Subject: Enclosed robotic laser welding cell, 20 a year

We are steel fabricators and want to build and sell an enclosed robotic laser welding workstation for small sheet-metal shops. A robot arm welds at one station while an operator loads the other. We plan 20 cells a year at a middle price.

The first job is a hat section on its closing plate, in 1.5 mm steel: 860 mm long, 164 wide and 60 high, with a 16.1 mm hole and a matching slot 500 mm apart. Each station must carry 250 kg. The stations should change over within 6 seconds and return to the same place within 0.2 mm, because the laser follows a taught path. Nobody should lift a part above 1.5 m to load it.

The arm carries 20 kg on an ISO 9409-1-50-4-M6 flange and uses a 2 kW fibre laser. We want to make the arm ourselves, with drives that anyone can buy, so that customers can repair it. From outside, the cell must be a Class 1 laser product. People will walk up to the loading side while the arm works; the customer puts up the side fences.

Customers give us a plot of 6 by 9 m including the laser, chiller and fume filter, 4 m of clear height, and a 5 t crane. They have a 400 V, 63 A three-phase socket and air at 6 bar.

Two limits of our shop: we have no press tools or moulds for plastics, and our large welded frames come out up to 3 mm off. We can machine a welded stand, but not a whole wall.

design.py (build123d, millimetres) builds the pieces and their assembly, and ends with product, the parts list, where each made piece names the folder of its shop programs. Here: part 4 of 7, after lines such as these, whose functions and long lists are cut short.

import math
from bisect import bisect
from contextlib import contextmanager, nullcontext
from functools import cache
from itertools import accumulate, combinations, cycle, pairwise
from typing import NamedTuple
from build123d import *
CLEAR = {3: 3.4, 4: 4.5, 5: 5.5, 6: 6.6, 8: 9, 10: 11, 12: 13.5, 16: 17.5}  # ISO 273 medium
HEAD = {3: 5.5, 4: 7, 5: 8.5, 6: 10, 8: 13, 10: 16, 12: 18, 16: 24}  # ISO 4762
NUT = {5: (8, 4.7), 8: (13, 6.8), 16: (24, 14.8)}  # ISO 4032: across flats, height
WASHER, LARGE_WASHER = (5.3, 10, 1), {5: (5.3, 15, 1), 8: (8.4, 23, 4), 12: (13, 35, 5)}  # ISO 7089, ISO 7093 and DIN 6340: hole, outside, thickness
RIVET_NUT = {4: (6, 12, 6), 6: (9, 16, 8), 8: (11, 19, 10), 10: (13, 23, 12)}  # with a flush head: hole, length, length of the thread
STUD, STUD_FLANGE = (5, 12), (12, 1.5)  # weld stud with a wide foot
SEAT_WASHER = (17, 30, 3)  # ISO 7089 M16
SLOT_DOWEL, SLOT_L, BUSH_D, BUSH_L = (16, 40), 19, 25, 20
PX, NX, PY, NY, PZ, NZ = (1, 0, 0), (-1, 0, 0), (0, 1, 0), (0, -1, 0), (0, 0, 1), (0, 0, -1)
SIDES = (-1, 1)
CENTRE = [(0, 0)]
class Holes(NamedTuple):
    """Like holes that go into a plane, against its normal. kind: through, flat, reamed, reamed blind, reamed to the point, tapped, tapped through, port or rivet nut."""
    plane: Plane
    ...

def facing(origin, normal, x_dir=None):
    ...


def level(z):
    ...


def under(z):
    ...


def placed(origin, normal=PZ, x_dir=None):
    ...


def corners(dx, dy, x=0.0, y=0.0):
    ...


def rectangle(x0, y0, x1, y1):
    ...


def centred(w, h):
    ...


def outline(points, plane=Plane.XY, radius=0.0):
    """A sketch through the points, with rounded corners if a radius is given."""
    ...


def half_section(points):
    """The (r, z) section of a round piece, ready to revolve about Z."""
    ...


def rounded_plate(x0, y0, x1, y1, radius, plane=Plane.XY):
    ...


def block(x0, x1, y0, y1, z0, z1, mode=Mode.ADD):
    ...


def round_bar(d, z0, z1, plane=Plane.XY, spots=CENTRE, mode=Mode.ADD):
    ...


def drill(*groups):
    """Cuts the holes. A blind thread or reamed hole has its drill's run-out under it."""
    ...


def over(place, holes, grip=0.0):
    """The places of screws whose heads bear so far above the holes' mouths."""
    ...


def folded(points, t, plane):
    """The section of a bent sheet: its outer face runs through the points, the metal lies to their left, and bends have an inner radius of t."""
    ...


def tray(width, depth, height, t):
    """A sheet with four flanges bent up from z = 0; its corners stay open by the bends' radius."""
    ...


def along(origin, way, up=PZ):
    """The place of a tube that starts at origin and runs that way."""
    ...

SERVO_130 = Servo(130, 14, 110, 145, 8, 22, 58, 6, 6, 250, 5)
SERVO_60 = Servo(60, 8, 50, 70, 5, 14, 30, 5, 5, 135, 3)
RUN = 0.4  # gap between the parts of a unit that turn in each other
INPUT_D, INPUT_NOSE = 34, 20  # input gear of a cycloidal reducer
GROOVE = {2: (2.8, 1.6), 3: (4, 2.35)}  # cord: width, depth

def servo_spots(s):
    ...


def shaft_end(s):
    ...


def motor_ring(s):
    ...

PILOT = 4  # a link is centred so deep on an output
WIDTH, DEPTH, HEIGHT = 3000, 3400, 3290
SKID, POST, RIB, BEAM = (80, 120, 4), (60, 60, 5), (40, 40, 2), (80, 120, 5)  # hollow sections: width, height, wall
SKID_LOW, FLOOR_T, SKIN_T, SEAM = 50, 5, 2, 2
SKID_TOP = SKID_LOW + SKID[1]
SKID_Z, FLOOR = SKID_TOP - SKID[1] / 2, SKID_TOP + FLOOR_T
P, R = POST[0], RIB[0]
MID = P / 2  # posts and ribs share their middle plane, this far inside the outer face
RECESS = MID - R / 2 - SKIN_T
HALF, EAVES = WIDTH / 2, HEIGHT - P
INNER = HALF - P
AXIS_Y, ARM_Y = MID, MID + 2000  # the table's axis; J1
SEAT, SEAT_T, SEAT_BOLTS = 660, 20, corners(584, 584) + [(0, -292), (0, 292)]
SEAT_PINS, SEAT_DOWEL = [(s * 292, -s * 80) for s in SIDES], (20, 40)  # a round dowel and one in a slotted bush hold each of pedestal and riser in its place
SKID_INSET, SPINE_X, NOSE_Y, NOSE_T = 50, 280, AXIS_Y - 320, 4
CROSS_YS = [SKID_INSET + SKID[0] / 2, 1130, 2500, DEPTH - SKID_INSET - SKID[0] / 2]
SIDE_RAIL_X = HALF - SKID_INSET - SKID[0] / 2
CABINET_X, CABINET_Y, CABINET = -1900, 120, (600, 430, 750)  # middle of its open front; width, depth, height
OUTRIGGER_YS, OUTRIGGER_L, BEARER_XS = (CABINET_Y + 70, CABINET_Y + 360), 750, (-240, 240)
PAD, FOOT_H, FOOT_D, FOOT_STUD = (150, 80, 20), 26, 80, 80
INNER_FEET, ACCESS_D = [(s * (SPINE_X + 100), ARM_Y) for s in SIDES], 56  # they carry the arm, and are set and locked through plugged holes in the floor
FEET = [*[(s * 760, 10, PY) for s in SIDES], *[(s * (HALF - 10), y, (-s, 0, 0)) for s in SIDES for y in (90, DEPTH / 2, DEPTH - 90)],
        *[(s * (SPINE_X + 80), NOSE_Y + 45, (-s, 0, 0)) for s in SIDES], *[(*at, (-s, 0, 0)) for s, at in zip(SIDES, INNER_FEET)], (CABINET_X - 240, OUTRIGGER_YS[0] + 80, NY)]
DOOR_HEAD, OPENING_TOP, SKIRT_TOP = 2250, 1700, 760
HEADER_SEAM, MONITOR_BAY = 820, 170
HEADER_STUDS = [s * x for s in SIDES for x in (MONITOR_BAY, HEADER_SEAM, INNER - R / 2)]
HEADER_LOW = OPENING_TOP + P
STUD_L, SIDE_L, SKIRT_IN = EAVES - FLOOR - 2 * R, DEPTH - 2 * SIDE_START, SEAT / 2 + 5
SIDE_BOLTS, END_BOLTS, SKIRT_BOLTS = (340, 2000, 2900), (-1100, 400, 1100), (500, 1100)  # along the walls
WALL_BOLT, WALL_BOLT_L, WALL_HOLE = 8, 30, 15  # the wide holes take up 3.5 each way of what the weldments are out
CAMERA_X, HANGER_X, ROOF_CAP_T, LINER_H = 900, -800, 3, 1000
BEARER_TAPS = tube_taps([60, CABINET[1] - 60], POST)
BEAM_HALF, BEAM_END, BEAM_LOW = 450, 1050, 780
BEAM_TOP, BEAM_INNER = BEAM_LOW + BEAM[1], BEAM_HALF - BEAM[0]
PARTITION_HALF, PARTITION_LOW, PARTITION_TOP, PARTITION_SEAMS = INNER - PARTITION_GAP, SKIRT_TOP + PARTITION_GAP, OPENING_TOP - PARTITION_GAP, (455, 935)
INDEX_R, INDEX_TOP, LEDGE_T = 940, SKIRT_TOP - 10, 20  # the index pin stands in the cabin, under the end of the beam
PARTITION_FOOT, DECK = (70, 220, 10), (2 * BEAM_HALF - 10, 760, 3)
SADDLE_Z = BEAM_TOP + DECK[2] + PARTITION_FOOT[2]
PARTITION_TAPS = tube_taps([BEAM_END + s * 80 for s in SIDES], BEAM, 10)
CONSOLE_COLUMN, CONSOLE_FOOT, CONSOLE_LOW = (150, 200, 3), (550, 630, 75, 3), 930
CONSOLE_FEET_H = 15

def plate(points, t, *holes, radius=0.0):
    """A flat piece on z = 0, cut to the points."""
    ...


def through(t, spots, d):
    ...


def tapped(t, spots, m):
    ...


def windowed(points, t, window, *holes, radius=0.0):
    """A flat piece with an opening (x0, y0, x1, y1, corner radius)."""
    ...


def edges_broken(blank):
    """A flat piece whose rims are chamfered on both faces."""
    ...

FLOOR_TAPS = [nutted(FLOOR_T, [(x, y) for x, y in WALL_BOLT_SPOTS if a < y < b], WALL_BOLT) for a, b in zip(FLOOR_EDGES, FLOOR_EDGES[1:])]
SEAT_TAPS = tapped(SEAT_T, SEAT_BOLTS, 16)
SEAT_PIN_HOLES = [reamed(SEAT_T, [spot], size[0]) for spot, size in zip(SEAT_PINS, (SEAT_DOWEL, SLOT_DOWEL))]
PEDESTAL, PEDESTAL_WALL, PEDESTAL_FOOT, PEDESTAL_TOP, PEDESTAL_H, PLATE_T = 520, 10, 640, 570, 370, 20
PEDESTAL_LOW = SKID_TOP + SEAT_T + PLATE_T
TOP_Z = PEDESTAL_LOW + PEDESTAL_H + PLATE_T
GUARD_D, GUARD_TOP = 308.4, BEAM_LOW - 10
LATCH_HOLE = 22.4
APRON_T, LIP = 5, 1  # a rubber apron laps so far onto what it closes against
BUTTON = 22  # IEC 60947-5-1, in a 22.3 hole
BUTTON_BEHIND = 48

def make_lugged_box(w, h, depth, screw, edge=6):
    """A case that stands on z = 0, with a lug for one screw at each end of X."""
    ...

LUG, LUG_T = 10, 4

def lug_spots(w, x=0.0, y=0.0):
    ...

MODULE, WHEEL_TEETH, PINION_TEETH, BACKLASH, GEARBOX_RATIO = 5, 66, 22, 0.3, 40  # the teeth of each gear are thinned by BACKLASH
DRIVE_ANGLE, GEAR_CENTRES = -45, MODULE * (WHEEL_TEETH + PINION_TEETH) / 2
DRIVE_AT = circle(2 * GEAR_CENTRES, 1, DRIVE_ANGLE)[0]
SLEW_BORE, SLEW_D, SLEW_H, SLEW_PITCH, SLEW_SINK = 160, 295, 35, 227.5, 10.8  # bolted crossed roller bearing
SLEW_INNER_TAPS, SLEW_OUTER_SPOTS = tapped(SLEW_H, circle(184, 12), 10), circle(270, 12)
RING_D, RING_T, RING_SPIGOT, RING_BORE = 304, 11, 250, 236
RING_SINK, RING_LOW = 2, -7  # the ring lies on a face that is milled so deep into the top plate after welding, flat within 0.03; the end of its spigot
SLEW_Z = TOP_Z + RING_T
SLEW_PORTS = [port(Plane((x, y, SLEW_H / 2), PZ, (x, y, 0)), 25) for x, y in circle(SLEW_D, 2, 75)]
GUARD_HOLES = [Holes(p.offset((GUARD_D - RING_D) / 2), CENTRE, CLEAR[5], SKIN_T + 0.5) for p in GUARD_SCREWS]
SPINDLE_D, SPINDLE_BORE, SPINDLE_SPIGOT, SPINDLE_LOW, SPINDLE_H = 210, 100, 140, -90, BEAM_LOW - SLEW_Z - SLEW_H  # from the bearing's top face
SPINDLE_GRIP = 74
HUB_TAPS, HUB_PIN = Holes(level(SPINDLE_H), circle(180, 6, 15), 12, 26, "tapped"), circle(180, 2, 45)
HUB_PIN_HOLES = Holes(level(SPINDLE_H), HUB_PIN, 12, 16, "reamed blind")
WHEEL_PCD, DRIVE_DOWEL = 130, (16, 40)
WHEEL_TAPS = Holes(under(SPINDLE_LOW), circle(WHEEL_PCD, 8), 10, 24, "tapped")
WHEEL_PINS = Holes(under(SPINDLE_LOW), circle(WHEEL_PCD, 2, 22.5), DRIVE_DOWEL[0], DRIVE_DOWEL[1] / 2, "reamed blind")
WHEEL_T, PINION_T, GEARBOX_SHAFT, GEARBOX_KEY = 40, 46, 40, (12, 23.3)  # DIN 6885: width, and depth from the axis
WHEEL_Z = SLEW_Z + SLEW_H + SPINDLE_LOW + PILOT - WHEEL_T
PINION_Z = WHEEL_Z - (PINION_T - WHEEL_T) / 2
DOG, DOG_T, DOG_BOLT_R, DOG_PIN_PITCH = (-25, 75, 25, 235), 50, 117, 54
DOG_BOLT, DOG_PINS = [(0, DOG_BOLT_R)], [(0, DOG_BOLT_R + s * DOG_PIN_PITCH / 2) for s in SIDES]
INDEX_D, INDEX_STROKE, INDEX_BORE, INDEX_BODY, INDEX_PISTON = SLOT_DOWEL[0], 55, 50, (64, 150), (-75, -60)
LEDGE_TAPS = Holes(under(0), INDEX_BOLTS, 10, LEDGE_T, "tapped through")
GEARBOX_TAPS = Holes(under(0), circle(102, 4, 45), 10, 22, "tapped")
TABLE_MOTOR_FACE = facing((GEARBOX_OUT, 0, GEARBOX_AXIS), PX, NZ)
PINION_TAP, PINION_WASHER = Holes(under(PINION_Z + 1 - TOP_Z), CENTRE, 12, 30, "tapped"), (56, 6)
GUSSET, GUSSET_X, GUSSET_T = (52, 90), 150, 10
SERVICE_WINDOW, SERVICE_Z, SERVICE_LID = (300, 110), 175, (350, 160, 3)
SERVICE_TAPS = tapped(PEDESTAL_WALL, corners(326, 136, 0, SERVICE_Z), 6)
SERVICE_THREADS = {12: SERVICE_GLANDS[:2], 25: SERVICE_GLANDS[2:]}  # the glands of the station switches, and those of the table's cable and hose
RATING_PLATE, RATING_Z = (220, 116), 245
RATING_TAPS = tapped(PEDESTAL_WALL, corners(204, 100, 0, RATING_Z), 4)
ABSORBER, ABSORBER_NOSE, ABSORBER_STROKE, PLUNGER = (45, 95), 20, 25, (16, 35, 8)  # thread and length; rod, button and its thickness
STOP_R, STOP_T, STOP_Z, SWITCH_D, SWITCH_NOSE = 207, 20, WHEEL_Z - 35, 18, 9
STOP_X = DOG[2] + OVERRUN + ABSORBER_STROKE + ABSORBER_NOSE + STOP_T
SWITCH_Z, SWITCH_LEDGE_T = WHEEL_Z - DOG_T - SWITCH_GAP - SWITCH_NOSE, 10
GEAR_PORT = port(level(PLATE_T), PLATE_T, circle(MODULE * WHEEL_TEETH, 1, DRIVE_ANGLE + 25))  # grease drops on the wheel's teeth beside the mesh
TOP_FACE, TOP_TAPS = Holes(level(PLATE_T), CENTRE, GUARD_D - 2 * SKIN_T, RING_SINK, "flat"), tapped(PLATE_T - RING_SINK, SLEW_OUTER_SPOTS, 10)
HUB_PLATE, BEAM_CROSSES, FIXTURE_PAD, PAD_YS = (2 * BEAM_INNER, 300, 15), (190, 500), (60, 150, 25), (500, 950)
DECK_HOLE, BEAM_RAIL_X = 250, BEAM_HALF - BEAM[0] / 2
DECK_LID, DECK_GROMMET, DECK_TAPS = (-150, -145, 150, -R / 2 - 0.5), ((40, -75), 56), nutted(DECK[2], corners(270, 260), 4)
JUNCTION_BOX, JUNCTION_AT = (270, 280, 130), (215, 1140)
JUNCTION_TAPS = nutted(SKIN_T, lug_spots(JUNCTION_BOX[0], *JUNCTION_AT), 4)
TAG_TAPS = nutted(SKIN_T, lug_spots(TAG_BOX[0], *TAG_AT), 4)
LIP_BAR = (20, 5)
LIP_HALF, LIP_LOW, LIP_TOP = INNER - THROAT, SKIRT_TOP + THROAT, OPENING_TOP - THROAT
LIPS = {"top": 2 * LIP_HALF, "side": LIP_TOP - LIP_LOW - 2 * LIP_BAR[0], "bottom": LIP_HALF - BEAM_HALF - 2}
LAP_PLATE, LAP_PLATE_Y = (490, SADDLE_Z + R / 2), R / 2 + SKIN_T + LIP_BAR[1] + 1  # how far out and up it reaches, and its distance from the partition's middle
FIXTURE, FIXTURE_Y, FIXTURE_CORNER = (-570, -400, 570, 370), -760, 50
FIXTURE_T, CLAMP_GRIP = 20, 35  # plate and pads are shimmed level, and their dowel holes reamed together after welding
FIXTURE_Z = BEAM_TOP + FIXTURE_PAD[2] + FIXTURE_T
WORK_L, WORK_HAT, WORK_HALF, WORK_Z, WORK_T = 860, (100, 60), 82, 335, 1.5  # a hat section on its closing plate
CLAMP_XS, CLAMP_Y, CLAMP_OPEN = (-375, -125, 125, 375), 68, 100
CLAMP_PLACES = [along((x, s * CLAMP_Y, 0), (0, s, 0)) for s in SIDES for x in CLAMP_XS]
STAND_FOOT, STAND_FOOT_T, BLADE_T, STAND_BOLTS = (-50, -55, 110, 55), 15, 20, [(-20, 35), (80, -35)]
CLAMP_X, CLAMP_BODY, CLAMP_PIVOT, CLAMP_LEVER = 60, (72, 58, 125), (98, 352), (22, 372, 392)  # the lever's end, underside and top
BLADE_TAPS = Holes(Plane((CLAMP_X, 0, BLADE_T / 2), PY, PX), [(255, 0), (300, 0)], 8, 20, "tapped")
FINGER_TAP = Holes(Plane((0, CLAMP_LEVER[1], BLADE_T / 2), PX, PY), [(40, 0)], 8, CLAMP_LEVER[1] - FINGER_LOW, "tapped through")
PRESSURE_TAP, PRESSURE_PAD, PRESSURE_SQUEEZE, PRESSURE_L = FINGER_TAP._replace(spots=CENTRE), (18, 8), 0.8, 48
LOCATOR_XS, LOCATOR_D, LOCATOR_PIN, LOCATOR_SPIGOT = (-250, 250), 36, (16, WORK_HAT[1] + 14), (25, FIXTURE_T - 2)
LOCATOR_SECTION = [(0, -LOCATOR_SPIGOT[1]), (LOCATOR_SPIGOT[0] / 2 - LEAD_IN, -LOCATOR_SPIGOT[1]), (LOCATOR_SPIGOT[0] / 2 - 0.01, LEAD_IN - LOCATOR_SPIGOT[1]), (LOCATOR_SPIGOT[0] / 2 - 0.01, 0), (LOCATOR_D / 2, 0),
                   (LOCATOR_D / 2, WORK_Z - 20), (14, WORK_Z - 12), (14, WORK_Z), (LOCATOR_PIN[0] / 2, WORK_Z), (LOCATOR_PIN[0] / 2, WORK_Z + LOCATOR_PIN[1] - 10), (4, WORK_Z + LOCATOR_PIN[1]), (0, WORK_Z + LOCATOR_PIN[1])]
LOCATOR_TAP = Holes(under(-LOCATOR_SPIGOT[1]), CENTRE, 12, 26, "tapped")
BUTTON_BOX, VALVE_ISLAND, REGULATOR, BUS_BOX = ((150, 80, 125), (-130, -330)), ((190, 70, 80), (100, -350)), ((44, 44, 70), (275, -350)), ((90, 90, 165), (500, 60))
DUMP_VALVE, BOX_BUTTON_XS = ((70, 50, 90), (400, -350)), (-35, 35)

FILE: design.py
def make_pressure_screw():
    """The face of its pad lies on z = 0."""
    d, t = PRESSURE_PAD
    with BuildPart() as spindle:
        round_bar(d, 0, t)
        with BuildSketch(level(t)):
            RegularPolygon(NUT[PRESSURE_TAP.d][0] / 2, 6, major_radius=False)
        extrude(amount=3)
        round_bar(PRESSURE_TAP.d, t, PRESSURE_L)
    return spindle.part


def make_clamp_body():
    """A toggle head on its air cylinder."""
    (w, t, h), (px, pz) = CLAMP_BODY, CLAMP_PIVOT
    low, pin = pz + 18 - h, facing((px, 0, pz), PY)
    with BuildPart() as body:
        extrude(rounded_plate(CLAMP_X, low, CLAMP_X + w, pz + 18, 8, Plane.XZ), amount=t / 2, both=True)
        extrude(rounded_plate(CLAMP_X + 6, -t / 2 + 3, CLAMP_X + w - 4, t / 2 - 3, 16, level(low - 130)), amount=130, dir=PZ)
        for z in (low - 16, low - 146):  # end caps
            extrude(rounded_plate(CLAMP_X + 2, -t / 2 - 2, CLAMP_X + w, t / 2 + 2, 6, level(z)), amount=16, dir=PZ)
        block(CLAMP_X - 1, CLAMP_X + w + 1, -BLADE_T / 2 - RUN, BLADE_T / 2 + RUN, pz - 24, pz + 19, Mode.SUBTRACT)
        round_bar(20.1, -t, t, pin, mode=Mode.SUBTRACT)
        back = Plane((CLAMP_X + w, 0, 0), PZ, PX)
        drill(Holes(back, BLADE_TAPS.spots, CLEAR[8], w), Holes(back, BLADE_TAPS.spots, HEAD[8] + 1, w - CLAMP_GRIP))
    return body.part


def make_clamp_lever():
    (px, pz), (end, low, top) = CLAMP_PIVOT, CLAMP_LEVER
    pin = facing((px, 0, pz), PY)
    with BuildPart() as lever:
        extrude(outline([(end, low), (px - 22, low), (px - 18, pz), (px + 18, pz), (px + 10, top), (end, top)], Plane.XZ), amount=BLADE_T / 2, both=True)
        round_bar(40, -BLADE_T / 2, BLADE_T / 2, pin)
        round_bar(20, -CLAMP_BODY[1] / 2 - 3, CLAMP_BODY[1] / 2 + 3, pin)
        drill(Holes(level(top), FINGER_TAP.spots, CLEAR[8], top - low))
    return lever.part


def make_locator():
    with BuildPart() as locator:
        revolve(half_section(LOCATOR_SECTION), Axis.Z)
        drill(LOCATOR_TAP)
    return locator.part


def make_workpiece():
    (w, h), t = WORK_HAT, WORK_T
    with BuildPart() as work:
        block(-WORK_L / 2, WORK_L / 2, -WORK_HALF, WORK_HALF, 0, t)
        extrude(folded([(WORK_HALF, 2 * t), (w / 2, 2 * t), (w / 2, h), (-w / 2, h), (-w / 2, 2 * t), (-WORK_HALF, 2 * t)], t, Plane.YZ), amount=WORK_L / 2, both=True)
        with BuildSketch() as holes:
            with Locations((LOCATOR_XS[0], 0)):
                Circle((LOCATOR_PIN[0] + 0.1) / 2)
            with Locations((LOCATOR_XS[1], 0)):
                SlotOverall(LOCATOR_PIN[0] + 4, LOCATOR_PIN[0] + 0.1)
        extrude(holes.sketch, amount=h, mode=Mode.SUBTRACT)
    return work.part


def make_box_button(profile):
    """Its head, on the box's top."""
    with BuildPart() as head:
        revolve(half_section([(0, 0), *profile, (0, profile[-1][1])]), Axis.Z)
    return head.part


def make_dump_valve():
    """Two valves in series under their coils, and a silencer."""
    (w, h, depth), _ = DUMP_VALVE
    with BuildPart() as valve:
        add(make_lugged_box(w, h, depth - 30, 5))
        for s in SIDES:
            extrude(rounded_plate(s * 16 - 12, -15, s * 16 + 12, 15, 3, level(depth - 30)), amount=30, dir=PZ)
        round_bar(20, h / 2 - 2, h / 2 + 22, facing((0, 0, 25), NY))
    return valve.part


def make_regulator():
    (w, h, depth), _ = REGULATOR
    with BuildPart() as regulator:
        add(make_lugged_box(w, h, depth, 5))
        round_bar(32, depth - 4, depth + 35)
        round_bar(56, h / 2 - 2, h / 2 + 22, facing((0, 0, 45), NY))  # gauge
    return regulator.part


# ======================================================================================================================
# Console: its origin is on the floor under the column
# ======================================================================================================================
CONSOLE_AT = Location((1825, -2160, 0), (0, 0, -3))
DESK_W, DESK_FRONT, DESK_BACK, DESK_LIP, DESK_SLOPE = 560, -240, 210, 78, 20
DESK_RISE = (DESK_BACK - DESK_FRONT) * math.tan(math.radians(DESK_SLOPE))
FACE_L, FACE_T = round((DESK_BACK - DESK_FRONT) / math.cos(math.radians(DESK_SLOPE))), 3
FACE_AT = Location((0, DESK_FRONT, CONSOLE_LOW + DESK_LIP), (DESK_SLOPE, 0, 0))  # underside of the faceplate, from its front edge
PANEL, PANEL_Y, PANEL_CUT, PANEL_DEEP = (400, 290, 8), 310, (380, 270), 45  # 15 inch touch panel
PANEL_TAPS = Holes(under(0), corners(390, 200), 4, 7, "tapped")
BUTTON_Y, BUTTON_XS = 85, (-175, -70, -10, 55, 175)  # key switch, selector, lamp, start, stop; their contact blocks are drawn round
LEGEND, LEGEND_Y, LEGEND_XS = (27, 18, 1), BUTTON_Y - 32, BUTTON_XS[:2] + BUTTON_XS[3:]  # a plate in front of each switch and button
STRIP, STRIP_X = (24, FACE_L - 40, 5), DESK_W / 2 - SKIN_T - 12
STRIP_TAPS = tapped(STRIP[2], [(0, s * (STRIP[1] / 2 - 25)) for s in SIDES], 5)
BALLAST_T, BALLAST_INSET, CONSOLE_GUSSET = 10, CONSOLE_FOOT[3], (70, 80)
BALLAST_TAPS = tapped(BALLAST_T, corners(CONSOLE_FOOT[0] - 90, CONSOLE_FOOT[1] - 90), 8)
CONSOLE_GLAND_DROP, CONSOLE_BORE = 36, 90
DESK_TERMINALS, DESK_TERMINALS_Y = (200, 50, 45), 140


def make_console_foot():
    """Drawn upside down."""
    w, d, h, t = CONSOLE_FOOT
    with BuildPart() as foot:
        tray(w, d, h, t)
        drill(through(t, CENTRE, CONSOLE_BORE), Holes(facing((0, -d / 2, 0), NY), [(0, CONSOLE_GLAND_DROP)], 32.4, t))
    return foot.part


def make_ballast():
    w, d = CONSOLE_FOOT[0] - 2 * BALLAST_INSET, CONSOLE_FOOT[1] - 2 * BALLAST_INSET
    return plate(centred(w, d), BALLAST_T, BALLAST_TAPS, through(BALLAST_T, [(0, d / 2 - 90)], 120), radius=6)


def make_rubber_foot():
    with BuildPart() as foot:
        round_bar(50, 0, CONSOLE_FEET_H)
        round_bar(8, CONSOLE_FEET_H, CONSOLE_FEET_H + 14)
    return foot.part


def make_console_gusset():
    w, h = CONSOLE_GUSSET
    return plate([(4, 0), (w, 0), (w, 6), (6, h), (0, h), (0, 4)], 5)


def make_desk_shell():
    """Front, bottom and back of the head."""
    lean = SKIN_T * math.tan(math.radians(DESK_SLOPE))
    with BuildPart() as shell:
        extrude(folded([(DESK_FRONT, DESK_LIP), (DESK_FRONT, 0), (DESK_BACK, 0), (DESK_BACK, DESK_LIP + DESK_RISE - lean)], SKIN_T, Plane.YZ), amount=DESK_W / 2 - SKIN_T, both=True)
        drill(through(SKIN_T, CENTRE, CONSOLE_BORE))
    return shell.part


def make_desk_side():
    return plate([(DESK_FRONT, 0), (DESK_BACK, 0), (DESK_BACK, DESK_LIP + DESK_RISE), (DESK_FRONT, DESK_LIP)], SKIN_T, radius=2)


def make_desk_strip():
    return plate(centred(*STRIP[:2]), STRIP[2], STRIP_TAPS)


def make_faceplate():
    w, h = PANEL_CUT
    return edges_broken(windowed(rectangle(-DESK_W / 2, 0, DESK_W / 2, FACE_L), FACE_T, (-w / 2, PANEL_Y - h / 2, w / 2, PANEL_Y + h / 2, 3), through(FACE_T, [(x, BUTTON_Y) for x in BUTTON_XS], BUTTON + 0.3),
                                 through(FACE_T, [(s * STRIP_X, FACE_L / 2 + y) for s in SIDES for _, y in STRIP_TAPS.spots], CLEAR[5]), through(FACE_T, [(x, PANEL_Y + y) for x, y in PANEL_TAPS.spots], CLEAR[4]), radius=3))


def make_legend_plate():
    return plate(centred(*LEGEND[:2]), LEGEND[2], radius=2)


def make_touch_panel():
    w, h, t = PANEL
    with BuildPart() as panel:
        extrude(rounded_plate(-w / 2, -h / 2, w / 2, h / 2, 8), amount=t + 2, dir=PZ)
        block(-PANEL_CUT[0] / 2 + 4, PANEL_CUT[0] / 2 - 4, -PANEL_CUT[1] / 2 + 2, PANEL_CUT[1] / 2 - 2, -PANEL_DEEP, 0)
        block(30 - w / 2, w / 2 - 30, 28 - h / 2, h / 2 - 24, t - 1, t + 2, Mode.SUBTRACT)
        drill(PANEL_TAPS)
    return panel.part


def make_touch_screen():
    w, h, t = PANEL
    with BuildPart() as screen:
        block(30 - w / 2, w / 2 - 30, 28 - h / 2, h / 2 - 24, t - 1, t + 1)
    return screen.part


# ======================================================================================================================
# Electrical cabinet
# ======================================================================================================================
CABINET_AT = Location((CABINET_X, CABINET_Y, SKID_TOP + P))
CABINET_DOOR_H, CABINET_HOOD_H, CABINET_FLOOR_T = 20, 60, 3
# A foam gasket in the door presses on a frame that is welded all round into the opening (IP54), inside the door's open corners. The door's flanges stop short of the shell,
# and the cam rides up a ramp of the keeper and squeezes the foam by a quarter, with about 200 N
DOOR_CLEAR, FRAME_RIM, DOOR_GASKET, GASKET_INSET = 2, 25, (20, 24), 2  # the gasket's width and free height
FRAME = (CABINET[0] - 2 * SKIN_T, CABINET[2] - 2 * CABINET_FLOOR_T)
KEEPER, KEEPER_RAMP, KEEPER_Y = (36, 12), (22, 9), 15  # width, and length of its flat; length and rise of each ramp; its back, behind the opening
CABINET_LATCH = (70 - CABINET[0] / 2, 330)
CABINET_GLANDS = [(x, 210) for x in range(-175, 176, 70)] + [(x, 145) for x in range(-140, 141, 70)]
MOUNTING, SPACER_L, SPACER_SCREW_L, SPACER_SPOTS = (520, 660, 5), 20, 12, corners(480, 620)
RAIL, RAIL_L, RAIL_YS = (35, 7.5), 480, (230, 60, -250)  # IEC 60715 top hat rail
RAIL_SCREWS = [(s * (RAIL_L / 2 - 12), 0) for s in SIDES]
SERVO_DRIVE, SERVO_DRIVE_AT = (190, 85, 180), (-120, -95)
WOBBLE_BOX, WOBBLE_BOX_AT = (150, 70, 90), (130, -95)
AIR_UNIT, AIR_UNIT_AT, AIR_PORT_Z = (150, 70, 90), (120, 420), 50  # it hangs outside, on the back
EARTH_AT, EARTH_LUG_T = (-200, -180), 2
MOUNTING_TAPS = tapped(MOUNTING[2], [(x, y) for y in RAIL_YS for x, _ in RAIL_SCREWS] + lug_spots(SERVO_DRIVE[0], *SERVO_DRIVE_AT) + lug_spots(WOBBLE_BOX[0], *WOBBLE_BOX_AT) + [EARTH_AT], 5)
# Modules on the rails: width, height, depth, rail and the x of each
MODULES = {"service breaker": (54, 85, 70, 0, (-190,)), "drive breaker": (54, 85, 70, 0, (-135,)), "control breaker": (54, 85, 70, 0, (-80,)),
           "contactor": (45, 85, 95, 0, (-20, 30)), "supply": (63, 125, 115, 0, (105,)), "safety controller": (68, 100, 115, 0, (175,)),
           "plc": (220, 100, 75, 1, (-100,)), "monitor breaker": (36, 85, 70, 1, (33,)), "relay bank": (125, 85, 70, 1, (120,)), "terminals": (400, 55, 45, 2, (0,))}
MAIN_SWITCH_AT, SWITCH_BLOCK = (-CABINET[0] / 2, 160, 600), (54, 76, 65)


def make_cabinet_shell():
    """Back and sides, lying on the back: y is up and z runs to the front."""
    w, d, h = CABINET
    with BuildPart() as shell:
        extrude(folded([(-w / 2, d), (-w / 2, 0), (w / 2, 0), (w / 2, d)], SKIN_T, Plane.XZ), amount=h / 2 - CABINET_FLOOR_T, both=True)
        drill(through(SKIN_T, SPACER_SPOTS, CLEAR[6]), Holes(Plane((-w / 2, MAIN_SWITCH_AT[2] - h / 2, d - MAIN_SWITCH_AT[1]), PY, NX), CENTRE, BUTTON + 0.3, SKIN_T))
    return shell.part


def cabinet_end(*holes):
    w, d, _ = CABINET
    return plate(rectangle(-w / 2, 0, w / 2, d), CABINET_FLOOR_T, *holes, radius=3)


def make_cabinet_floor():
    return cabinet_end(through(CABINET_FLOOR_T, [(x, y) for x in BEARER_XS for y, _ in BEARER_TAPS.spots], CLEAR[8]), through(CABINET_FLOOR_T, CABINET_GLANDS, 32.4))


def make_cabinet_top():
    return cabinet_end()


def make_latch_keeper():
    """It lies on the face that the cam bears on."""
    (w, flat), (run, rise) = KEEPER, KEEPER_RAMP
    with BuildPart() as keeper:
        extrude(folded([(-flat / 2 - run, rise), (-flat / 2, 0), (flat / 2, 0), (flat / 2 + run, rise)], CABINET_FLOOR_T, Plane.YZ), amount=w / 2, both=True)
    return keeper.part


def make_cabinet_frame():
    w, h = FRAME[0] / 2 - FRAME_RIM, FRAME[1] / 2 - FRAME_RIM
    return windowed(centred(*FRAME), CABINET_FLOOR_T, (-w, -h, w, h, 8))


def make_door_gasket():
    """Drawn free, on the door's inner face."""
    (wide, high), w, h = DOOR_GASKET, FRAME[0] / 2 - GASKET_INSET, FRAME[1] / 2 - GASKET_INSET
    return windowed(centred(2 * w, 2 * h), high, (wide - w, wide - h, w - wide, h - wide, 8), radius=8)


def make_cabinet_door():
    """Lying on its face."""
    w, _, h = CABINET
    with BuildPart() as door:
        tray(w, h, CABINET_DOOR_H - DOOR_CLEAR, SKIN_T)
        drill(through(SKIN_T, [(-CABINET_LATCH[0], CABINET_LATCH[1] - h / 2)], LATCH_HOLE))
    return door.part


def make_cabinet_hood():
    """Upside down."""
    with BuildPart() as hood:
        tray(CABINET[0], CABINET[1], CABINET_HOOD_H, SKIN_T)
    return hood.part


def make_mounting_plate():
    w, h, t = MOUNTING
    return plate(centred(w, h), t, MOUNTING_TAPS, through(t, SPACER_SPOTS, CLEAR[6]), radius=6)


SPACER_TAP = Holes(level(SPACER_L), CENTRE, 6, SPACER_L, "tapped through")


def make_spacer():
    with BuildPart() as spacer:
        with BuildSketch():
            RegularPolygon(5, 6, major_radius=False)
        extrude(amount=SPACER_L)
        drill(SPACER_TAP)
    return spacer.part


def make_switch_block():
    """The main switch's three poles; they clip on the shank behind its nut."""
    w, h, deep = SWITCH_BLOCK
    with BuildPart() as poles:
        block(-w / 2, w / 2, -h / 2, h / 2, -20 - deep, -20)
        round_bar(BUTTON - 4, -BUTTON_BEHIND, -20, mode=Mode.SUBTRACT)
    return poles.part


def make_air_unit():
    """Filter, dump valve and the air knife's valve. The bowl with its drain and the silencer hang below; y is up."""
    down, low = facing((0, 0, AIR_PORT_Z), NY), AIR_UNIT[1] / 2
    with BuildPart() as unit:
        add(make_lugged_box(*AIR_UNIT, 5))
        for d, length, x in ((48, 105, 40), (10, 125, 40), (24, 60, -20)):
            round_bar(d, 0, low + length, down, [(x, 0)])
    return unit.part


def make_earth_lug():
    """A ring lug with its toothed washer; the barrel points along +X."""
    with BuildPart() as lug:
        extrude(rounded_plate(-6, -6, 14, 6, 4), amount=EARTH_LUG_T, dir=PZ)
        round_bar(9, 9, 24, facing((0, 0, 5), PX))
        drill(through(EARTH_LUG_T, CENTRE, WASHER[0]))
    return lug.part


def make_rail():
    w, h = RAIL
    with BuildPart() as rail:
        extrude(outline([(-w / 2, h), (-w / 2, h - 1), (-13.5, h - 1), (-13.5, 0), (13.5, 0), (13.5, h - 1), (w / 2, h - 1), (w / 2, h), (12.5, h), (12.5, 1), (-12.5, 1), (-12.5, h)], Plane.YZ), amount=RAIL_L / 2, both=True)
        drill(through(1, RAIL_SCREWS, CLEAR[5]))
    return rail.part


@cache
def make_module(name):
    """Its back grips the rail's lips."""
    w, h, depth, _, _ = MODULES[name]
    with BuildPart() as module:
        block(-w / 2, w / 2, -h / 2, h / 2, RAIL[1] - 4, 0.65 * depth)
        block(-w / 2, w / 2, -0.28 * h, 0.28 * h, 0.65 * depth, depth)
        block(-w, w, 0.7 - RAIL[0] / 2, RAIL[0] / 2 - 0.7, 0, RAIL[1], Mode.SUBTRACT)
        block(-w, w, -RAIL[0] / 2, RAIL[0] / 2, RAIL[1] - 1, RAIL[1], Mode.SUBTRACT)
    return module.part


def make_pendant():
    with BuildPart() as pendant:
        extrude(rounded_plate(-150, -100, 150, 100, 40), amount=42, dir=PZ)
        fillet(pendant.faces().sort_by(Axis.Z)[-1].edges(), 10)
        block(-100, 70, -65, 65, 40, 42, Mode.SUBTRACT)
        round_bar(32, 40, 62, spots=[(110, 55)])
    return pendant.part


# Width, depth, height and x of the units on the floor behind the cabin
SERVICES_Y = DEPTH + 250
SERVICES = {"laser": (560, 750, 700, -1050), "chiller": (560, 700, 1050, -350), "filter": (700, 700, 1600, 450)}


@cache
def make_service(name):
    """A cabinet on a plinth, with a door and a grille at its back."""
    w, d, h, _ = SERVICES[name]
    with BuildPart() as unit:
        extrude(rounded_plate(30 - w / 2, 30, w / 2 - 30, d - 30, 10), amount=80, dir=PZ)
        extrude(rounded_plate(-w / 2, 0, w / 2, d, 20, level(80)), amount=h - 80, dir=PZ)
        block(40 - w / 2, w / 2 - 40, d, d + 6, h / 2 + 40, h - 40)
        for k in range(6):
            block(70 - w / 2, w / 2 - 70, d - 8, d, 130 + 35 * k, 145 + 35 * k, Mode.SUBTRACT)
    return unit.part


# ======================================================================================================================
# Layout: where every copy stands, what it moves with, and the order in which it is fitted
# ======================================================================================================================
PLACES, BODIES, JOINS, WELDMENTS, SCREWS, JOINTS, COUPLES, DRIVES = {}, {"frame": []}, [], [], {}, [], [], []
ORDER, FITTED, MOVING = [[]], [], ["frame"]  # the open groups' steps, all copies so far, and the open bodies
HERE, FLIP = Location(), Rot(180, 0, 0)


def listed(vector):
    return [round(v, 4) + 0.0 for v in Vector(vector)]


def point(frame, x=0.0, y=0.0, z=0.0):
    return listed((frame * Pos(x, y, z)).position)


def direction(frame, way=PZ):
    return listed((frame * Pos(way)).position - frame.position)


def turned(*places, count=2):
    """The places, and the same again at even turns about Z."""
    return [Rot(0, 0, 360 * k / count) * at for k in range(count) for at in places]


def upright(origin, out, t):
    """The place of a plate t thick that stands on its x axis, which points out."""
    return Plane(origin, out, Vector(out).cross(Vector(PZ))).location * Pos(0, 0, -t / 2)


def copy_of(name, at, body=None):
    PLACES.setdefault(name, []).append(at)
    FITTED.append(f"{name}-{len(PLACES[name])}")
    BODIES.setdefault(body or MOVING[-1], []).append(FITTED[-1])
    return FITTED[-1]


def way_in(start, travel, then):
    return {"path": [listed(Vector(start) * travel), *map(listed, then)]} if then else {"from": list(start), "travel": travel}


def put(name, places, way=PZ, travel=150, frame=HERE, then=None, singly=False, **how):
    """Fits copies of a piece. way is where they come from, in the piece's own axes; then lists the moves that lead there, from that point outward."""
    steps, first = {}, len(FITTED)
    for k, at in enumerate(places if isinstance(places, list) else [places]):
        steps.setdefault((tuple(direction(frame * at, way)), k * singly), []).append(copy_of(name, frame * at))
    for (start, _), names in steps.items():
        ORDER[-1].append({"put": names, **(how or way_in(start, travel, then))})
    return FITTED[first:]


def put_unit(*parts, way=PZ, travel=150, then=None):
    """Fits the parts (name, place, body) of one bought unit together. way is in the first one's axes."""
    names = [copy_of(*part) for part in parts]
    ORDER[-1].append({"put": names, **way_in(direction(parts[0][1], way), travel, then)})
    return names[:]


def screw(m, length, places, sunk=0, **how):
    """Those of the arm and the table's drive are class 10.9, the others 8.8. Those of the arm, the table's drive, the clamps and the latches are set with medium thread locker."""
    SCREWS[f"Screw M{m}x{length}"] = (m, length)
    return put(f"Screw M{m}x{length}", places, travel=length + sunk + 2, **how)


def bolt(at, taps, grip, length, **how):
    """Screws into the threads of the pieces that stand at these places."""
    return screw(taps.d, length, [spot for place in (at if isinstance(at, list) else [at]) for spot in over(place, taps, grip)], **how)


def join(how, names, to):
    """Joins each copy to its partner, or all to the same one."""
    JOINS.extend([a, b, how] for a, b in zip(names, cycle(to)))


def dowels(size, at, holes, host, deep=None):
    """Presses dowels into the holes of the piece that stands at that place; by half their length, unless a depth is given."""
    join("press", put("Dowel {}x{}".format(*size), over(at, holes, -(deep or size[1] / 2)), travel=size[1]), [host])


def rivet_nuts(name, *groups, last=0):
    """Sets the rivet nuts of a piece's copies, or of the last few only. They are upset behind the wall; "crimp" is the nearest word."""
    for k, at in list(enumerate(PLACES[name], 1))[-last:]:
        for holes in groups:
            join("crimp", put(f"Rivet nut M{holes.d}", over(at, holes), travel=RIVET_NUT[holes.d][1] + 2), [f"{name}-{k}"])


def on_studs(name, at, spots, t, host, **how):
    """A piece whose lugs, t thick, are held by nuts on studs that are welded to the host's face at that place."""
    at = at * Pos(0, 0, STUD_FLANGE[1])
    join("weld", put("Weld stud", [at * Pos(*spot) for spot in spots], travel=20, **how), [host])
    put(name, at, travel=20, **how)
    put("Nut M5", [at * Pos(*spot, t) for spot in spots], travel=STUD[1], **how)
    return at


def earth(at, host, **how):
    return on_studs("Earth lug", at, CENTRE, EARTH_LUG_T, host, **how)


@contextmanager
def group(name, way=PZ, travel=500, **how):
    """What is fitted inside is built aside, and then comes in as one."""
    ORDER.append([])
    yield
    steps = ORDER.pop()
    ORDER[-1] += [{"group": name, "steps": steps}, {"put": ["@" + name], **(how or {"from": listed(way), "travel": travel})}]


@contextmanager
def moving(body):
    MOVING.append(body)
    yield
    MOVING.pop()


@contextmanager
def weldment():
    """What is fitted inside is welded wherever it touches."""
    first, names = len(FITTED), []
    yield names
    names += FITTED[first:]
    WELDMENTS.append(names)


def hinge(name, on, moves, frame, way=PZ, **more):
    JOINTS.append({"name": name, "type": "hinge", "on": on, "moves": moves, "at": point(frame), "axis": direction(frame, way), **more})


def slide(name, frame, stroke, **more):
    """Along the Z of that place, on the frame."""
    JOINTS.append({"name": name, "type": "slide", "on": "frame", "moves": name, "at": point(frame), "axis": direction(frame), "range": stroke, **more})


def panel_fitting(name, places, thread, t, travel=60, **how):
    """Fittings from the front of a panel t thick, each with its nut behind."""
    put(name, places, travel=travel, **how)
    put(f"Panel nut M{thread}", [at * Pos(0, 0, -t) for at in places], NZ, 50, **how)


def lugged(name, places, size, m, length, travel=150, **how):
    put(name, places, travel=travel, **how)
    screw(m, length, [at * Pos(x, y, LUG_T) for at in places for x, y in lug_spots(size[0])], **how)


def o_ring(size):
    return "O-ring {}x{}".format(*size)


def lay_ring(size, mouths):
    """Lays O-rings in the recesses whose mouths are at these places; a dab of grease keeps them there."""
    put(o_ring(size), [at * Pos(0, 0, size[1] / 2 - GROOVE[size[1]][1]) for at in mouths], travel=20)


def servo(name, s, at, on, axis, shaft_piece=None, grip=0, length=0):
    """A motor with its flange at that place, and what is screwed to its shaft. Its rotor is a body of its own."""
    rotor = f"{axis} motor"
    hinge(rotor, on, rotor, at)
    if shaft_piece:
        lay_ring(motor_ring(s), [at * FLIP])
    with group(rotor, direction(at, NZ), s.reach + INPUT_NOSE + 30) if shaft_piece else nullcontext():
        parts = put_unit((f"{name} case", at, on), (f"{name} rotor", at, rotor), way=NZ, travel=s.reach + 10)
        with moving(rotor):
            if shaft_piece:
                parts += put(shaft_piece, at, travel=s.reach + 10)
                bolt(at, shaft_end(s), grip, length)
    return parts


def servo_screws(s, at, length):
    """The small servo's screws have washers, so their tips stay inside its plate."""
    heads, washer = [at * Pos(x, y, -s.thick) * Rot(180, 0, 0) for x, y in servo_spots(s)], WASHER[2] * (s == SERVO_60)
    if washer:
        put("Washer M5", heads, travel=length)
    screw(s.screw, length, [head * Pos(0, 0, washer) for head in heads])


def follows(follower, drive, ratio, between, **more):
    COUPLES.append({"follows": follower, "drive": drive, "ratio": ratio, "between": between, **more})


def driven(joint, motor, rated, peak, speed, **more):
    DRIVES.append({"joint": joint, "by": motor[:2], "rated": rated, "peak": peak, "speed": speed, "brake": True, **more})


# Skid
TABLE, RISER = Pos(0, AXIS_Y, 0), Pos(0, ARM_Y, 0)
INDEX = TABLE * placed((0, INDEX_R, INDEX_TOP), PZ, PY)
with weldment() as skid:
    put("Spine", [along((s * SPINE_X, NOSE_Y, SKID_Z), PY) for s in SIDES])
    put("Inner cross member", [along((SKID[0] / 2 - SPINE_X, y, SKID_Z), PX) for y in (NOSE_Y + SKID[0] / 2, AXIS_Y + 300, ARM_Y - 300, ARM_Y + 300, *CROSS_YS[1:])])
    put("Outer cross member", [along((s * (SPINE_X + SKID[0] / 2), y, SKID_Z), (s, 0, 0)) for s in SIDES for y in CROSS_YS])
    put("Side rail", [along((s * SIDE_RAIL_X, SKID_INSET, SKID_Z), PY) for s in SIDES])
    put("Outrigger", [along((SKID_INSET - HALF, y, SKID_Z), NX) for y in OUTRIGGER_YS])
    BEARERS_AT = [along((CABINET_X + x, CABINET_Y, SKID_TOP + MID), PY) for x in BEARER_XS]
    put("Cabinet bearer", BEARERS_AT)
    put("Nose plate", placed((0, NOSE_Y, SKID_Z), NY))
    put("Skid cap", [*[placed((s * SIDE_RAIL_X, SKID_INSET, SKID_Z), NY) for s in SIDES], *[placed((s * x, DEPTH - SKID_INSET, SKID_Z), PY) for s in SIDES for x in (SPINE_X, SIDE_RAIL_X)],
                     *[placed((SKID_INSET - HALF - OUTRIGGER_L, y, SKID_Z), NX) for y in OUTRIGGER_YS]])
    put("Foot pad", [along((x, y, SKID_LOW - PAD[2]), way) for x, y, way in FEET], NZ, 30)
    TABLE_SEAT, ARM_SEAT, ON_SKID = Pos(0, AXIS_Y, SKID_TOP), Pos(0, ARM_Y, SKID_TOP), Pos(0, 0, SKID_TOP)
    put("Seat plate", [TABLE_SEAT, ARM_SEAT])
put("Levelling foot", [Pos(x, y, 0) for x, y, _ in FEET], NZ, FOOT_STUD + 5)
put("Nut M16", [Pos(x, y, SKID_LOW) for x, y, _ in FEET], travel=FOOT_STUD, singly=True)
for name, holes in zip(("Front floor", "Middle floor", "Rear floor"), FLOOR_TAPS):
    skid += put(name, ON_SKID)
    rivet_nuts(name, holes)
skid += put("Index post", along((0, CROSS_YS[1], FLOOR), PZ, PX), PX) + put("Index ledge", INDEX * Pos(0, 0, -LEDGE_T))
put("Floor plug", [Pos(x, y, FLOOR) for x, y in INNER_FEET], travel=20)
for k, seat in enumerate((TABLE_SEAT, ARM_SEAT), 1):
    for size, hole in zip((SEAT_DOWEL, SLOT_DOWEL), SEAT_PIN_HOLES):
        dowels(size, seat, hole, f"Seat plate-{k}")
rivet_nuts("Cabinet bearer", BEARER_TAPS)
SKID_EARTH = earth(placed((-HALF - 20, OUTRIGGER_YS[1] + SKID[0] / 2, SKID_Z), PY, NX), "Outrigger-2")

# Pedestal with the table's drive
WALL_IN = PEDESTAL / 2 - PEDESTAL_WALL
FRONT_WALL, BACK_WALL = turned(placed((0, -WALL_IN, PEDESTAL_LOW), NY))
GUSSETS = [upright((s * GUSSET_X, -PEDESTAL / 2, PEDESTAL_LOW), NY, GUSSET_T) for s in SIDES]
SPINDLE, WHEEL, GEARBOX = TABLE * Pos(0, 0, SLEW_Z + SLEW_H), TABLE * Pos(0, 0, WHEEL_Z), TABLE * Pos(*DRIVE_AT, TOP_Z)
WHEEL_GAP = (math.floor(DRIVE_ANGLE * WHEEL_TEETH / 360) + 0.5) * 360 / WHEEL_TEETH  # the one that the pinion's first tooth stands in
PINION_TURN = Rot(0, 0, DRIVE_ANGLE + 180 - (WHEEL_GAP - DRIVE_ANGLE) * WHEEL_TEETH / PINION_TEETH)
TABLE_MOTOR = GEARBOX * TABLE_MOTOR_FACE.location * Rot(180, 0, 0)
STOPS = [TABLE * placed((STOP_X, 0, STOP_Z), NX, way) for way in (PY, NY)]
SWITCHES = [TABLE * at for at in turned(Pos(0, STOP_R, SWITCH_Z))]
SERVICE = TABLE * BACK_WALL * Pos(0, SERVICE_Z, PEDESTAL_WALL)
hinge("table", "frame", "table", TABLE, range=[0, 180], after={"J2": -25, "index pin": -INDEX_STROKE})
slide("index pin", INDEX, [-INDEX_STROKE, 0])

hinge("table pinion", "frame", "table pinion", GEARBOX)


def box_stand(frame):
    put("Foot plate", Pos(0, 0, PEDESTAL_LOW - PLATE_T), frame=frame)
    put("Stand side wall", turned(placed((WALL_IN, 0, PEDESTAL_LOW), PX)), frame=frame)


def stand_bush(frame, foot):
    """Its slot points at the stand's round dowel."""
    join("press", put("Slotted bush", along((*SEAT_PINS[1], PEDESTAL_LOW - PLATE_T), Vector(SEAT_PINS[1]) - Vector(SEAT_PINS[0])), NZ, 30, frame), [foot])


def seat_screws(seat, spots, **how):
    """Their washers keep their tips 3 clear of the skid's tubes under the seat plate."""
    taps = SEAT_TAPS._replace(spots=spots)
    put("Washer M16", over(seat, taps, PLATE_T), travel=42, **how)
    bolt(seat, taps, PLATE_T + SEAT_WASHER[2], 40, **how)


with group("pedestal"):
    with weldment():
        box_stand(TABLE)
        put("Pedestal front", TABLE * FRONT_WALL)
        put("Stop bracket", [TABLE * placed((STOP_X - STOP_T, 0, STOP_Z), PX, PY), STOPS[1]], PZ, 50)
        put("Pedestal back", TABLE * BACK_WALL)
        put("Switch ledge", turned(Pos(0, 0, SWITCH_Z - SWITCH_LEDGE_T)), frame=TABLE)
        put("Gusset", turned(*GUSSETS) + [upright((s * PEDESTAL / 2, -GUSSET_X, PEDESTAL_LOW), (s, 0, 0), GUSSET_T) for s in SIDES], PX, frame=TABLE)
        put("Pedestal top", TABLE * Pos(0, 0, TOP_Z - PLATE_T))
    stand_bush(TABLE, "Foot plate-1")
    put("Bearing seat", TABLE * Pos(0, 0, TOP_Z))
    put_unit(("Slewing ring outer", TABLE * Pos(0, 0, SLEW_Z)), ("Slewing ring inner", TABLE * Pos(0, 0, SLEW_Z), "table"))
    bolt(TABLE * Pos(0, 0, TOP_Z - PLATE_T), TOP_TAPS, RING_SINK + RING_T + SLEW_H - SLEW_SINK, 55)
    put("Bearing guard", TABLE * Pos(0, 0, TOP_Z), travel=200)
    screw(5, 12, [at for holes in GUARD_HOLES for at in over(TABLE * Pos(0, 0, TOP_Z), holes)])
    put("Grease nipple", [at for way in SLEW_PORTS for at in over(TABLE * Pos(0, 0, SLEW_Z), way)], travel=20)
    join("glue", put("Guard seal", TABLE * Pos(0, 0, GUARD_TOP), travel=30), ["Bearing guard-1"])
    gearbox = put_unit(("Gearbox case", GEARBOX), ("Gearbox output", GEARBOX * PINION_TURN, "table pinion"), ("Gearbox input", TABLE_MOTOR, "table motor"))
    bolt(GEARBOX, GEARBOX_TAPS, PLATE_T, 40)
    with moving("table"):
        put("Spindle", SPINDLE, travel=250)
        bolt(TABLE * Pos(0, 0, SLEW_Z), SLEW_INNER_TAPS, SPINDLE_GRIP, 100)
        dowels(DRIVE_DOWEL, SPINDLE, WHEEL_PINS, "Spindle-1")
        put("Wheel", WHEEL, NZ, 400)
        bolt(SPINDLE, WHEEL_TAPS, WHEEL_T - PILOT, 55)
    with moving("table pinion"):
        put("Pinion", GEARBOX * PINION_TURN * Pos(0, 0, PINION_Z - TOP_Z), NZ, 100)
        put("Pinion washer", GEARBOX * Pos(0, 0, PINION_Z - TOP_Z - PINION_WASHER[1]), NZ, 100)
        bolt(GEARBOX, PINION_TAP, PINION_WASHER[1] + 1, 30)
    for k, (stop, switch, side) in enumerate(zip(STOPS, SWITCHES, SIDES), 1):
        at, from_below = stop * Pos(STOP_R, 0, STOP_T), [(0, side * 120, 0), (0, 0, -400)]
        absorber = put_unit(("Absorber body", at), ("Absorber plunger", at, f"absorber {k}"), travel=ABSORBER[1] - ABSORBER_NOSE + 5, then=from_below)
        put(f"Panel nut M{ABSORBER[0]}", stop * Pos(STOP_R, 0, 0), NZ, 60, then=[(0, 0, -60), *from_below])
        slide(f"absorber {k}", at, [-ABSORBER_STROKE, 0], holds_by=absorber)
        panel_fitting("Station switch", [switch], SWITCH_D, SWITCH_LEDGE_T, 45, then=from_below)
    with moving("table"):
        put("Stop dog", WHEEL * Pos(0, 0, -DOG_T), NX, 100)
        join("press", put("Dowel 16x40", [WHEEL * Pos(x, y, -DRIVE_DOWEL[1] / 2) for x, y in DOG_PINS], NZ, DOG_T + DRIVE_DOWEL[1]), ["Wheel-1"])
        screw(16, 80, [WHEEL * placed((x, y, -DOG_T), NZ) for x, y in DOG_BOLT])
    put("Grease nipple", over(TABLE * Pos(0, 0, TOP_Z - PLATE_T), GEAR_PORT), travel=20)
    driven("table", servo("Servo 130", SERVO_130, TABLE_MOTOR, "frame", "table"), 1000, 2500, 90)
    servo_screws(SERVO_130, TABLE_MOTOR, 30)
    follows("table pinion", "table", -WHEEL_TEETH / PINION_TEETH, ["Pinion-1", "Wheel-1"])
    follows("table motor", "table pinion", GEARBOX_RATIO, [gearbox[2], gearbox[1]], unit=True)
    with group("service lid", PY, 100):
        put("Service lid", SERVICE)
        for m, spots in SERVICE_THREADS.items():
            panel_fitting(f"Gland M{m}", [SERVICE * Pos(x, y, SERVICE_LID[2]) for x, y in spots], m, SERVICE_LID[2])
    bolt(TABLE * BACK_WALL, SERVICE_TAPS, SERVICE_LID[2], 12)
    put("Rating plate", TABLE * FRONT_WALL * Pos(0, RATING_Z, PEDESTAL_WALL))
    bolt(TABLE * FRONT_WALL, RATING_TAPS, SKIN_T, 10)
BEHIND_SKIRT = [(x, y) for x, y in SEAT_BOLTS if x and y > 0]
for x, y in SEAT_BOLTS:
    if (x, y) not in BEHIND_SKIRT:
        seat_screws(TABLE_SEAT, [(x, y)], then=[(0, y / 2, 0), (0, 0, 600)])

# Beam and partition. The chinks between them, and the corners of the cabin's sheets, are closed with black sealant
BEAM_Z = BEAM_LOW + BEAM[1] / 2
BEAM_RAILS = [TABLE * at for at in turned(along((BEAM_RAIL_X, -BEAM_END, BEAM_Z), PY))]
PARTITION_FACES = [TABLE * at for at in turned(placed((0, -R / 2, 0), NY))]
JUNCTIONS = [face * Pos(*JUNCTION_AT, SKIN_T) for face in PARTITION_FACES]
with moving("table"):
    join("press", put("Dowel 12x30", [SPINDLE * Pos(x, y, SPINDLE_H - HUB_PIN_HOLES.depth) for x, y in HUB_PIN], travel=30), ["Spindle-1"])
    with group("beam"), weldment():
        put("Hub plate", TABLE * Pos(0, 0, BEAM_LOW))
        put("Beam cross member", [along((-BEAM_INNER, s * y, BEAM_Z), PX) for s in SIDES for y in BEAM_CROSSES], frame=TABLE)
        put("Beam rail", BEAM_RAILS)
        put("Beam end", turned(along((-BEAM_HALF, BEAM[0] / 2 - BEAM_END, BEAM_Z), PX)), frame=TABLE)
        put("Deck", TABLE * Pos(0, 0, BEAM_TOP))
        put("Lap plate", turned(*[placed((0, y, 0), NY) for y in (-LAP_PLATE_Y, LAP_PLATE_Y + SKIN_T)]), PX, 60, TABLE)
        INDEX_BLOCKS = [TABLE * at for at in turned(Pos(0, INDEX_R, BEAM_LOW))]
        blocks = put("Index block", INDEX_BLOCKS, NZ)
        PADS = [TABLE * at for at in turned(*[Pos(s * BEAM_RAIL_X, -y, BEAM_TOP) for s in SIDES for y in PAD_YS])]
        pads = put("Fixture pad", PADS)
    bolt(SPINDLE, HUB_TAPS, HUB_PLATE[2], 35)
    join("press", put("Index bush", [at * Rot(0, 0, 90) for at in INDEX_BLOCKS], NZ, 30), blocks)
    rivet_nuts("Beam rail", PARTITION_TAPS)
    rivet_nuts("Deck", DECK_TAPS)
    DECK_LIDS = [TABLE * at for at in turned(Pos(0, 0, BEAM_TOP + DECK[2]))]
    put("Deck lid", DECK_LIDS, singly=True)
    bolt(TABLE * Pos(0, 0, BEAM_TOP), DECK_TAPS, SKIN_T, 14)
    put("Deck grommet", [at * Pos(*DECK_GROMMET[0]) for at in DECK_LIDS], travel=20)
    with group("partition"):
        with weldment():
            put("Partition saddle", TABLE * along((-BEAM_HALF - 2, 0, SADDLE_Z + R / 2), PX))
            put("Partition foot", turned(Pos(BEAM_RAIL_X, 0, SADDLE_Z - PARTITION_FOOT[2])), NZ, frame=TABLE)
            inner, middle, outer = (turned(along((x, 0, PARTITION_LOW + R), PZ, PY)) for x in (BEAM_HALF + 2 + R / 2, PARTITION_SEAMS[1], PARTITION_HALF - R / 2))
            put("Partition stile", inner, frame=TABLE)
            sills = put("Partition sill", turned(along((BEAM_HALF + 2, 0, PARTITION_LOW + R / 2), PX)), NZ, frame=TABLE)
            stiles = put("Partition stile", outer + middle, frame=TABLE)
            put("Partition top rail", TABLE * along((-PARTITION_HALF, 0, PARTITION_TOP - R / 2), PX))
            put("Partition inner skin", [face * Pos(s * sum(PARTITION_SEAMS) / 2, 0, 0) for face in PARTITION_FACES for s in SIDES])
            for name in ("Partition middle skin", "Partition left skin", "Partition right skin"):
                put(name, PARTITION_FACES)
            lip_mid = LIP_BAR[0] / 2
            for face in PARTITION_FACES:
                put("Top lip", Pos(-LIP_HALF, LIP_TOP - lip_mid, SKIN_T), frame=face)
                put("Bottom lip", [Pos(x, LIP_LOW + lip_mid, SKIN_T) for x in (-LIP_HALF, LIP_HALF - LIPS["bottom"])], frame=face)
                put("Side lip", [along((s * (LIP_HALF - lip_mid), LIP_LOW + LIP_BAR[0], SKIN_T), PY) for s in SIDES], frame=face)
        join("glue", put("Side seal", turned(along((PARTITION_HALF, 0, PARTITION_LOW), PZ, PX)), frame=TABLE), stiles[:2])
        join("glue", put("Top seal", TABLE * Pos(-INNER, 0, PARTITION_TOP)), ["Partition top rail-1"])
        join("glue", put("Bottom seal", turned(along((BEAM_HALF + 2, 0, PARTITION_LOW), PX, NZ)), frame=TABLE), sills)
        join("glue", put("Saddle seal", TABLE * Pos(0, 0, SADDLE_Z), NZ), ["Partition saddle-1"])
        rivet_nuts("Partition middle skin", JUNCTION_TAPS)
        rivet_nuts("Partition left skin", TAG_TAPS)
    bolt(BEAM_RAILS, PARTITION_TAPS, DECK[2] + PARTITION_FOOT[2], 35)
DRIVES.append({"joint": "index pin", "by": put_unit(("Index body", INDEX), ("Index pin", INDEX, "index pin"), way=NZ, travel=300), "rated": 900, "peak": 1150, "speed": 120})
bolt(INDEX * Pos(0, 0, -LEDGE_T), LEDGE_TAPS, LEDGE_T, 35)

# Front wall: it comes from inside, and passes round the table
SKIN_IN = RECESS + SKIN_T
FRONT, REAR = placed((0, SKIN_IN, 0), NY), placed((0, DEPTH - SKIN_IN, 0), PY, NX)
FRONT_POSTS, REAR_POSTS = ([along((s * (HALF - MID), y, FLOOR), PZ, way) for s in SIDES] for y, way in ((MID, PY), (DEPTH - MID, NY)))


def wall_rail(y, z, side=PZ):
    return along((-INNER, y, z), PX, side)


def wall_screws(places, **how):
    put("Large washer M8", places, travel=R + 2, **how)
    screw(WALL_BOLT, WALL_BOLT_L, [at * Pos(0, 0, LARGE_WASHER[WALL_BOLT][2]) for at in places], sunk=R, **how)


def sill_screws(spots, **how):
    wall_screws([Pos(x, y, FLOOR + RIB[2]) for x, y in spots], **how)


def stud(x, y, z=FLOOR + R, side=PY):
    return along((x, y, z), PZ, side)


with group("front wall", path=[[0, 1200, 0], [0, 0, 2000]]), weldment():
    put("Lintel", wall_rail(MID, OPENING_TOP + MID))
    put("Post", FRONT_POSTS)
    put("Header stud", [stud(x, MID, HEADER_LOW) for x in HEADER_STUDS])
    put("End rail", wall_rail(MID, EAVES - R / 2, NZ), NZ)
    put("Skirt sill", [along((s * SKIRT_IN, MID, FLOOR + R / 2), (s, 0, 0)) for s in SIDES], PY)
    put("Skirt stud", [stud(s * x, MID) for s in SIDES for x in (SKIRT_IN + R / 2, HEADER_SEAM, INNER - R / 2)])
    put("Skirt rail", [along((s * SKIRT_IN, MID, SKIRT_TOP - R / 2), (s, 0, 0)) for s in SIDES])
    for name in ("Header middle skin", "Header left skin", "Header right skin", "Skirt skin"):
        put(name, FRONT)
    put("Skirt skin", placed((0, RECESS, 0), PY, NX), NZ)
    put("Monitor plate", FRONT * Pos(0, 0, -FLOOR_T), NZ)
    put("Liner", [placed((s * (INNER + MONITOR_BAY - R / 2) / 2, MID + R / 2, HEADER_LOW + LINER_H / 2), PY) for s in SIDES])
    put("Skirt liner", [placed((s * (INNER + SKIRT_IN) / 2, MID + R / 2, 0), PY, NX) for s in SIDES])
sill_screws([(s * x, MID) for s in SIDES for x in SKIRT_BOLTS])
seat_screws(TABLE_SEAT, BEHIND_SKIRT)
join("glue", put("Apron", placed((0, SKIN_IN + APRON_T, 0), NY), NZ, 60) + put("Apron", placed((0, SKIN_IN, 0), PY, NX), PZ, 60), ["Skirt skin-1", "Skirt skin-2"])

FIXTURES = [TABLE * at for at in turned(Pos(0, FIXTURE_Y, FIXTURE_Z))]
CLAMPS = [fixture * at for fixture in FIXTURES for at in CLAMP_PLACES]
OPEN_CLAMPS = (0, len(CLAMP_XS))
CLAMP_PIN = Pos(CLAMP_PIVOT[0], 0, CLAMP_PIVOT[1])
